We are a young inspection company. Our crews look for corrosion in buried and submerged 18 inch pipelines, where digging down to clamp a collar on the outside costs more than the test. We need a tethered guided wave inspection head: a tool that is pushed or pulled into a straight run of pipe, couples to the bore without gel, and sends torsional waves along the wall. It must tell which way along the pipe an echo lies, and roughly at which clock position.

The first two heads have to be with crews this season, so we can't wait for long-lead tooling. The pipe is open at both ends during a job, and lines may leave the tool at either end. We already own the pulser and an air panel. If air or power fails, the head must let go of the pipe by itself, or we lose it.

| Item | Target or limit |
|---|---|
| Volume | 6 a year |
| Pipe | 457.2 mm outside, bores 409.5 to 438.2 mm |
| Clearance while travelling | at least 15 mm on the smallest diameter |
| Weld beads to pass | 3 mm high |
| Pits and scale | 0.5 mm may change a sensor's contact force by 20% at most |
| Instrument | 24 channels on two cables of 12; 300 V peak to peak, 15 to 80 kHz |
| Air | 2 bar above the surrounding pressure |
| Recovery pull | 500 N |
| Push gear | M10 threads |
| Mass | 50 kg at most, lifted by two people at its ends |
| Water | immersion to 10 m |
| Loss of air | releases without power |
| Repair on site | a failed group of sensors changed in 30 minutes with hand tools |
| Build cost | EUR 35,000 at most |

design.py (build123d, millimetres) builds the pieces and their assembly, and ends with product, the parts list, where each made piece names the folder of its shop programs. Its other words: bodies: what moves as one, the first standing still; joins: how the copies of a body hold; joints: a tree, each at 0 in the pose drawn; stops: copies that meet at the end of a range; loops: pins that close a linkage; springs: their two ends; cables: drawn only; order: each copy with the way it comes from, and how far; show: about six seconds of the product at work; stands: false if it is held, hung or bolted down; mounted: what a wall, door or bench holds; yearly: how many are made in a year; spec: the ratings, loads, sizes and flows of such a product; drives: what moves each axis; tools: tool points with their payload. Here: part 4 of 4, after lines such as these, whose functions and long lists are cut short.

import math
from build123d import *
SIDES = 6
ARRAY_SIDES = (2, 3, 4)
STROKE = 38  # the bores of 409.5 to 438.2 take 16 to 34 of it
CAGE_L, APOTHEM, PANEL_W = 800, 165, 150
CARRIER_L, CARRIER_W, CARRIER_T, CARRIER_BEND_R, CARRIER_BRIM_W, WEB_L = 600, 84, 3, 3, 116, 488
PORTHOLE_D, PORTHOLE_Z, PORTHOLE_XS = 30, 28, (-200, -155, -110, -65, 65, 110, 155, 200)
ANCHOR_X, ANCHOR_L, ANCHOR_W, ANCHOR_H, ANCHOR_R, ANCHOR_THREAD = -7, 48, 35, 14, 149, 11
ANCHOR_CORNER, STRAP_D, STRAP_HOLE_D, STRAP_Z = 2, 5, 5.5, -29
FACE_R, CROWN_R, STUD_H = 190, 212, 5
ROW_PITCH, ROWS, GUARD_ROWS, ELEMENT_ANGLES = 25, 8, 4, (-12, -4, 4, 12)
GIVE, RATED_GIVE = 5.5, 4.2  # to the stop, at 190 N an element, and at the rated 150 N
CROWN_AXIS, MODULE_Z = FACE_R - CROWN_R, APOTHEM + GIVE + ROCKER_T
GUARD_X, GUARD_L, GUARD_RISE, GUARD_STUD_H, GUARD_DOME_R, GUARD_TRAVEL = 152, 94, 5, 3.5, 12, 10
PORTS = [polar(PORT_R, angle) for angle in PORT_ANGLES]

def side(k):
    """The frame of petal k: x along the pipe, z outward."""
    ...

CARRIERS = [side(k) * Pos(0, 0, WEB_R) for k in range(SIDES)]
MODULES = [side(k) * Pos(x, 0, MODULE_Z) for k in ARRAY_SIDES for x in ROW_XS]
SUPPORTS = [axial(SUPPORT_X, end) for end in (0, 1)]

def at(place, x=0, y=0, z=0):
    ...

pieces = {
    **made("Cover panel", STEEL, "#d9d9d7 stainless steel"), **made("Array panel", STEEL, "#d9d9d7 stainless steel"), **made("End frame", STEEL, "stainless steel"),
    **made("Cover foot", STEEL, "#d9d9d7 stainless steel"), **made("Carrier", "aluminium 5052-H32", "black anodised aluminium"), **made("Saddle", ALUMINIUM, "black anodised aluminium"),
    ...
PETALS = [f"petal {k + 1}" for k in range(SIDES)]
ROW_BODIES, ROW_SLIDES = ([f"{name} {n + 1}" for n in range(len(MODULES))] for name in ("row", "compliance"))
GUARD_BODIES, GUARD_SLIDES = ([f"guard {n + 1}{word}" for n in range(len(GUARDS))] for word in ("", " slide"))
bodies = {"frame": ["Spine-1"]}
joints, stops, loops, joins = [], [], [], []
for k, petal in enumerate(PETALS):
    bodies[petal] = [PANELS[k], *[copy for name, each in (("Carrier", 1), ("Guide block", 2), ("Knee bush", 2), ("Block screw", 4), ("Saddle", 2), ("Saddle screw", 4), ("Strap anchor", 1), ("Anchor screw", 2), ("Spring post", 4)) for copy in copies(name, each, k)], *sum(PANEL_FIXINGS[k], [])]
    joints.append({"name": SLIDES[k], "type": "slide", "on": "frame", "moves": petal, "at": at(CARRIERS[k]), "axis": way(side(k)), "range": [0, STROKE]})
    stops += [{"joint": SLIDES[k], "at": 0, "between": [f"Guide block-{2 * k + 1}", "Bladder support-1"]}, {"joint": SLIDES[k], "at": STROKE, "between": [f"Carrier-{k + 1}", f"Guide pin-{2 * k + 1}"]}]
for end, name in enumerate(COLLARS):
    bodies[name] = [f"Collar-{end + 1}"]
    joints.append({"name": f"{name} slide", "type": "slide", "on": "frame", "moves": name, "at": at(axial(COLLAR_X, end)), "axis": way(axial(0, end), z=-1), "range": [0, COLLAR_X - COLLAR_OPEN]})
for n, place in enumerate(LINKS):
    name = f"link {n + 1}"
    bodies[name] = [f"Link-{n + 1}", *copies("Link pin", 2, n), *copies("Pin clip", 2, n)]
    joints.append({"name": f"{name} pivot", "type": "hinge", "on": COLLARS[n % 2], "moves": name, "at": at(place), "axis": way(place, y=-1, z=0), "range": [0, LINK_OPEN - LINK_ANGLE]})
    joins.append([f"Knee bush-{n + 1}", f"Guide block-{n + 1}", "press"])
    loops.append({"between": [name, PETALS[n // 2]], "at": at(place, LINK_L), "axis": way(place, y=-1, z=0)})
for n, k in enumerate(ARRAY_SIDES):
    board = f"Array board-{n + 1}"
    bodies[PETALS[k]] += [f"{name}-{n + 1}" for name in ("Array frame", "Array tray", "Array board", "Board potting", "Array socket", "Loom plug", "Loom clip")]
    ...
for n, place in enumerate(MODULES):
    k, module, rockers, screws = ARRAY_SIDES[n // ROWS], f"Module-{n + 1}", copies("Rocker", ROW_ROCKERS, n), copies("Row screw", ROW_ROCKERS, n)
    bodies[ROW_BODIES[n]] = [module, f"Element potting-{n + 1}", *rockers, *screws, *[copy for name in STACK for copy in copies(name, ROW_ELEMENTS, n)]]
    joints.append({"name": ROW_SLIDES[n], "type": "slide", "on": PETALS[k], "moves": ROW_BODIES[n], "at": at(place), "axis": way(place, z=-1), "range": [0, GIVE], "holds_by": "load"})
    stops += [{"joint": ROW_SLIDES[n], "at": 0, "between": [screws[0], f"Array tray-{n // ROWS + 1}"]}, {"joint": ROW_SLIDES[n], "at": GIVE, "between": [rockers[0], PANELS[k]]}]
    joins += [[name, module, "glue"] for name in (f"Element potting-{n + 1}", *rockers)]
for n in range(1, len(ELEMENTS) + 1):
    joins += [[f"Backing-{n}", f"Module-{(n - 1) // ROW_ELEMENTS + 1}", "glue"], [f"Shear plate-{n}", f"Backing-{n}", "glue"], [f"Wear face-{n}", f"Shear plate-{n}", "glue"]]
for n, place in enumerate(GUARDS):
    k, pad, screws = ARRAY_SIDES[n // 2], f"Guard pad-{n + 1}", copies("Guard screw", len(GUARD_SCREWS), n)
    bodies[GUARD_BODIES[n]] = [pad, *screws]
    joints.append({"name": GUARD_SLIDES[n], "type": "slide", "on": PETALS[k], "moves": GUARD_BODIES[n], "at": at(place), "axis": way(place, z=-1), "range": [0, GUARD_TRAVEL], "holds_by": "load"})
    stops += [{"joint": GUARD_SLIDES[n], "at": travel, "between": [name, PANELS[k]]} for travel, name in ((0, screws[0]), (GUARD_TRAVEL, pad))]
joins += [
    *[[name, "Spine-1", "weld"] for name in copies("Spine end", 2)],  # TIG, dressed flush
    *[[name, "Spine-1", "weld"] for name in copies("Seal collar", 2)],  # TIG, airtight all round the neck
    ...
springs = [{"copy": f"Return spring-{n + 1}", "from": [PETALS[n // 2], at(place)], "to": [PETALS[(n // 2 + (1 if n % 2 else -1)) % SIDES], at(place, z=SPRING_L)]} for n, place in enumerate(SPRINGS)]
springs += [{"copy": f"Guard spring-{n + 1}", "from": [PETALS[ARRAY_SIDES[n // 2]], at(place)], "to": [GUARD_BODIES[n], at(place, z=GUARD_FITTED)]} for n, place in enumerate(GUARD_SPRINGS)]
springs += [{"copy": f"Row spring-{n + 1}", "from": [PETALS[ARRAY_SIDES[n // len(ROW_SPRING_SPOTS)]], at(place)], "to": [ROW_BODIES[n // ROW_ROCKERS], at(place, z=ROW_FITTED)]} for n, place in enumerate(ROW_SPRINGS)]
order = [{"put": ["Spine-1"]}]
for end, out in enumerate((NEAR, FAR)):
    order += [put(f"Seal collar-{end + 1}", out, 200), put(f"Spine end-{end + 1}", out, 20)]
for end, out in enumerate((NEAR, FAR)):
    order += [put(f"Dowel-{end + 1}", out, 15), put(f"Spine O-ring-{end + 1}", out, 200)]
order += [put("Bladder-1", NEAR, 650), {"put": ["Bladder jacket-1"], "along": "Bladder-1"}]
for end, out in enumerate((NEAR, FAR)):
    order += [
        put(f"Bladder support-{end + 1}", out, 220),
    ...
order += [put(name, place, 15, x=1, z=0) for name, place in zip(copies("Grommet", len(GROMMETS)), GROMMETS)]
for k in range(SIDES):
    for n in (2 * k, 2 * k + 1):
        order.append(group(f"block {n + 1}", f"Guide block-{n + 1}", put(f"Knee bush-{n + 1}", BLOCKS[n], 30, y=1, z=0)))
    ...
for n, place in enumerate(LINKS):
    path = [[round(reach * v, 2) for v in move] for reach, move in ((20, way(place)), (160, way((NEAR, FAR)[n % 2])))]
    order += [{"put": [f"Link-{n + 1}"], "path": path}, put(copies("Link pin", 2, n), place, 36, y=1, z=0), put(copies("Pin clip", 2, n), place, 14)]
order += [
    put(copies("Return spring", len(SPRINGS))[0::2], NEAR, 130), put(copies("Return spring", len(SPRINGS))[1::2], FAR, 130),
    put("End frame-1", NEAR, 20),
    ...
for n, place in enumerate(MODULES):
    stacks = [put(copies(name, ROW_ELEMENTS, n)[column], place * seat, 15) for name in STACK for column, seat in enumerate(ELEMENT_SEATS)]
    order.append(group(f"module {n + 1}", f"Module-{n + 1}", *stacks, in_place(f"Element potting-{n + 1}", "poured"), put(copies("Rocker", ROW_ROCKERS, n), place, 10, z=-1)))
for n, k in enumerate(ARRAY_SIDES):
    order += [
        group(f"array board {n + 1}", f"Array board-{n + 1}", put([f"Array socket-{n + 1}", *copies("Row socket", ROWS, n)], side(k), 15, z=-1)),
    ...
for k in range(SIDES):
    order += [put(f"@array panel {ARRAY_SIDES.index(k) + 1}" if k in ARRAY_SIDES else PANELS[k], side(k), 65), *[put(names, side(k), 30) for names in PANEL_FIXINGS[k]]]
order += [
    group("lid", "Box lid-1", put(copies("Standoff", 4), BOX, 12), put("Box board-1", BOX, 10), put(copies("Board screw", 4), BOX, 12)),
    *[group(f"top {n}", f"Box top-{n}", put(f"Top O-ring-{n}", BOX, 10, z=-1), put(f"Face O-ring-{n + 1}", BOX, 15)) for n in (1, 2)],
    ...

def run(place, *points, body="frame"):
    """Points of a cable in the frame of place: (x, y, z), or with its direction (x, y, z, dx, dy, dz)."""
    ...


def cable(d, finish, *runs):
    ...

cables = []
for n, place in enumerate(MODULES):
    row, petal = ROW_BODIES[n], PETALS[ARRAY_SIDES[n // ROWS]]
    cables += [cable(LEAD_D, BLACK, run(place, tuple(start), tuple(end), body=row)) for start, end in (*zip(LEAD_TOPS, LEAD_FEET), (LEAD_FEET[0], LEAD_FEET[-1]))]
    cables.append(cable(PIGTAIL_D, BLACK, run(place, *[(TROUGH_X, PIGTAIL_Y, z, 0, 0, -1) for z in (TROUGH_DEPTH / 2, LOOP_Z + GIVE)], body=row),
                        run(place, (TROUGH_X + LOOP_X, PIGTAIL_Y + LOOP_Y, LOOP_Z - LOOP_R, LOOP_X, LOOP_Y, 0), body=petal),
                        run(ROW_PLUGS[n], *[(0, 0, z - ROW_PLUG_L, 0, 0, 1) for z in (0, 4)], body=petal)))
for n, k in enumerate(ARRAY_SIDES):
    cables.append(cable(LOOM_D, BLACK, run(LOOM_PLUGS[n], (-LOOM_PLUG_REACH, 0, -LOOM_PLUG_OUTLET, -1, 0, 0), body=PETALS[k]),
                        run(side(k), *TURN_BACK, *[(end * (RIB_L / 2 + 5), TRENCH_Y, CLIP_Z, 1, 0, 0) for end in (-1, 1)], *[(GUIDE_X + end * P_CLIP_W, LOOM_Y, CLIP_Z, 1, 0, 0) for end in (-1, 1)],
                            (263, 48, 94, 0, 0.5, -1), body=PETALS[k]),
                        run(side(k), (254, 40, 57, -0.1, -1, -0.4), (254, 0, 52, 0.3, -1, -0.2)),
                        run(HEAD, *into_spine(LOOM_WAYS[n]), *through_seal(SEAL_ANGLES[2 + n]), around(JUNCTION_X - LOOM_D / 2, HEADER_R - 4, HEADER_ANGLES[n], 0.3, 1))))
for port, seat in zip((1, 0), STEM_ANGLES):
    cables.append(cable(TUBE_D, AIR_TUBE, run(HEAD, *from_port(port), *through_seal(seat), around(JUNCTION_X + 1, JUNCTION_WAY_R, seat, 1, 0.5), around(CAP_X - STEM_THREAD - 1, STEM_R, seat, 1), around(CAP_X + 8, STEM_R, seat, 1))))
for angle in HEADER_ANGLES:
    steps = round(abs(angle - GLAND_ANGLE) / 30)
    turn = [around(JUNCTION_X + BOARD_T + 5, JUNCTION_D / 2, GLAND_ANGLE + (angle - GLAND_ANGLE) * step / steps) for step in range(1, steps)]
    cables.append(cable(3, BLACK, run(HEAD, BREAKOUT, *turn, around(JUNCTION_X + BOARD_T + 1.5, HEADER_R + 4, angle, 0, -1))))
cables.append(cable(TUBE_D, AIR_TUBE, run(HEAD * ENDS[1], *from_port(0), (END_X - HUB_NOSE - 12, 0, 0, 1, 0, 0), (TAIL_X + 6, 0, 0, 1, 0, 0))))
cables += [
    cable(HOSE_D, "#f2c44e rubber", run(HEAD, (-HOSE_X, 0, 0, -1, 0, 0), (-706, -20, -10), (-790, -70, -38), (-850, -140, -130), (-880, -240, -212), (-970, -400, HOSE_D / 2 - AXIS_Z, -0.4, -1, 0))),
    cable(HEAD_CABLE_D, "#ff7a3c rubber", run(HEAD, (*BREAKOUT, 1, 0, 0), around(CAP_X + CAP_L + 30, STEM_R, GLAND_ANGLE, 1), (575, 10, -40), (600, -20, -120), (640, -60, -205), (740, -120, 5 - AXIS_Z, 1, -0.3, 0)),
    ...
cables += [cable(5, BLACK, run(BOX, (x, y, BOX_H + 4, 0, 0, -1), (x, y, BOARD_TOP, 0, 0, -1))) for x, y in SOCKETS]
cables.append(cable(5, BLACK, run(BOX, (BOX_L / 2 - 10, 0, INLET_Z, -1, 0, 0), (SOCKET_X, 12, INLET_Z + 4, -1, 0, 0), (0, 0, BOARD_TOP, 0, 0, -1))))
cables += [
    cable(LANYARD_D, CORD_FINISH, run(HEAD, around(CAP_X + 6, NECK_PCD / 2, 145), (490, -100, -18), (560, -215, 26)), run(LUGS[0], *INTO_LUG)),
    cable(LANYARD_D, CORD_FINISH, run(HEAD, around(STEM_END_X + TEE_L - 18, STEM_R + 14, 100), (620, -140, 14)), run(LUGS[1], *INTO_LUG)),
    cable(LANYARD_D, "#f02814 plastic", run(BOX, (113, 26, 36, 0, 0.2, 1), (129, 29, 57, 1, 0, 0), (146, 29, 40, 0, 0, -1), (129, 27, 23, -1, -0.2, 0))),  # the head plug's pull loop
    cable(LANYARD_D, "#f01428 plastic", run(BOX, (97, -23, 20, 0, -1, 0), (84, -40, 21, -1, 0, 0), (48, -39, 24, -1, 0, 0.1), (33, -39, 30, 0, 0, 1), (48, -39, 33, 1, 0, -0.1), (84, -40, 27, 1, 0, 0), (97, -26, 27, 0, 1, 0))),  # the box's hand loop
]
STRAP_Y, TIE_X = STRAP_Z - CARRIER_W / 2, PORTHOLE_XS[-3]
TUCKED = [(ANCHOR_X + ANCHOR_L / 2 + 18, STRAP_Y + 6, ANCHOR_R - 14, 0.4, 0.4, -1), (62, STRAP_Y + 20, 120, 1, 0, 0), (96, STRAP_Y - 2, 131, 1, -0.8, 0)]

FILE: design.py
for k in range(SIDES):
    cables.append(cable(STRAP_D, "#ff6a2a rubber",
                        run(side(k), *[(ANCHOR_X + end * ANCHOR_L / 2, STRAP_Y, ANCHOR_R, 1, 0, 0) for end in (-1, 1)], *TUCKED, body=PETALS[k]),
                        run(CARRIERS[(k + 1) % SIDES], (TIE_X, CARRIER_W / 2 - 4, PORTHOLE_Z, 0, -1, 0), body=PETALS[(k + 1) % SIDES])))
cables.append(cable(STRAP_D, "#ff6a2a rubber", run(side(0), (ANCHOR_X + ANCHOR_L / 2 + 3, STRAP_Y, ANCHOR_R), (26, STRAP_Y - 7, ANCHOR_R + 6), (29, STRAP_Y + 1, APOTHEM + 2), body=PETALS[0])))

product = {
    "name": "Tethered guided wave pipe inspection head, 18 inch",
    "yearly": 6,
    "pieces": pieces,
    "bodies": bodies,
    "joins": joins,
    "joints": joints,
    "stops": stops,
    "loops": loops,
    "springs": springs,
    # It bears on 340 x 100 of each, less 500 N to stretch the rubber; the return springs take 180 N and the two guards 1090 to 1190 N. So a shear plate gets 20 N at 0.7 bar, 60 N at 1.1 bar and 150 N at 2 bar.
    # The jacket goes taut at the end of the stroke and spares the stops.
    "drives": [{"joint": "expansion", "by": ["Bladder-1", "Carrier-1"], "rated": 6300, "peak": 6300, "speed": 3}],
    "tools": [{"on": f"Module-{n * ROWS + ROWS // 2}", "at": at(MODULES[n * ROWS + ROWS // 2 - 1], z=FACE_R - MODULE_Z), "payload_kg": 0} for n in range(len(ARRAY_SIDES))],  # it carries nothing but its own arrays
    "cables": cables,
    "order": order,
    "show": [{"move": {"expansion": STROKE}, "seconds": 2}, {"move": dict.fromkeys(GUARD_SLIDES, GUARD_RISE), "seconds": 0.7},
             {"move": dict.fromkeys(GUARD_SLIDES, GUARD_RISE + RATED_GIVE) | dict.fromkeys(ROW_SLIDES, RATED_GIVE), "seconds": 0.7},
             {"move": dict.fromkeys(GUARD_SLIDES + ROW_SLIDES, 0), "seconds": 0.8}, {"move": {"expansion": 0}, "seconds": 2}],
    "stands": False,
    "mounted": ["Coupling rod-2", "Coupling rod-5", "Box body-1"],
    "spec": {
        "grams": 40000,
        "mates": [["Coupling rod-1", "M10"]],
        "loads": [{"on": "Recovery eye-1", "newtons": 500, "way": [1, 0, 0]}, {"in": "Bladder jacket-1", "bar": 2}],  # the rubber only seals, and leans on the jacket
        "flows": [{"of": "air", "bar": 2, "in": at(SUPPORTS[1] * Pos(PORTS[0]), z=10), "out": at(SUPPORTS[0] * Pos(PORTS[0]), z=10), "bore": 4}],
    },
}
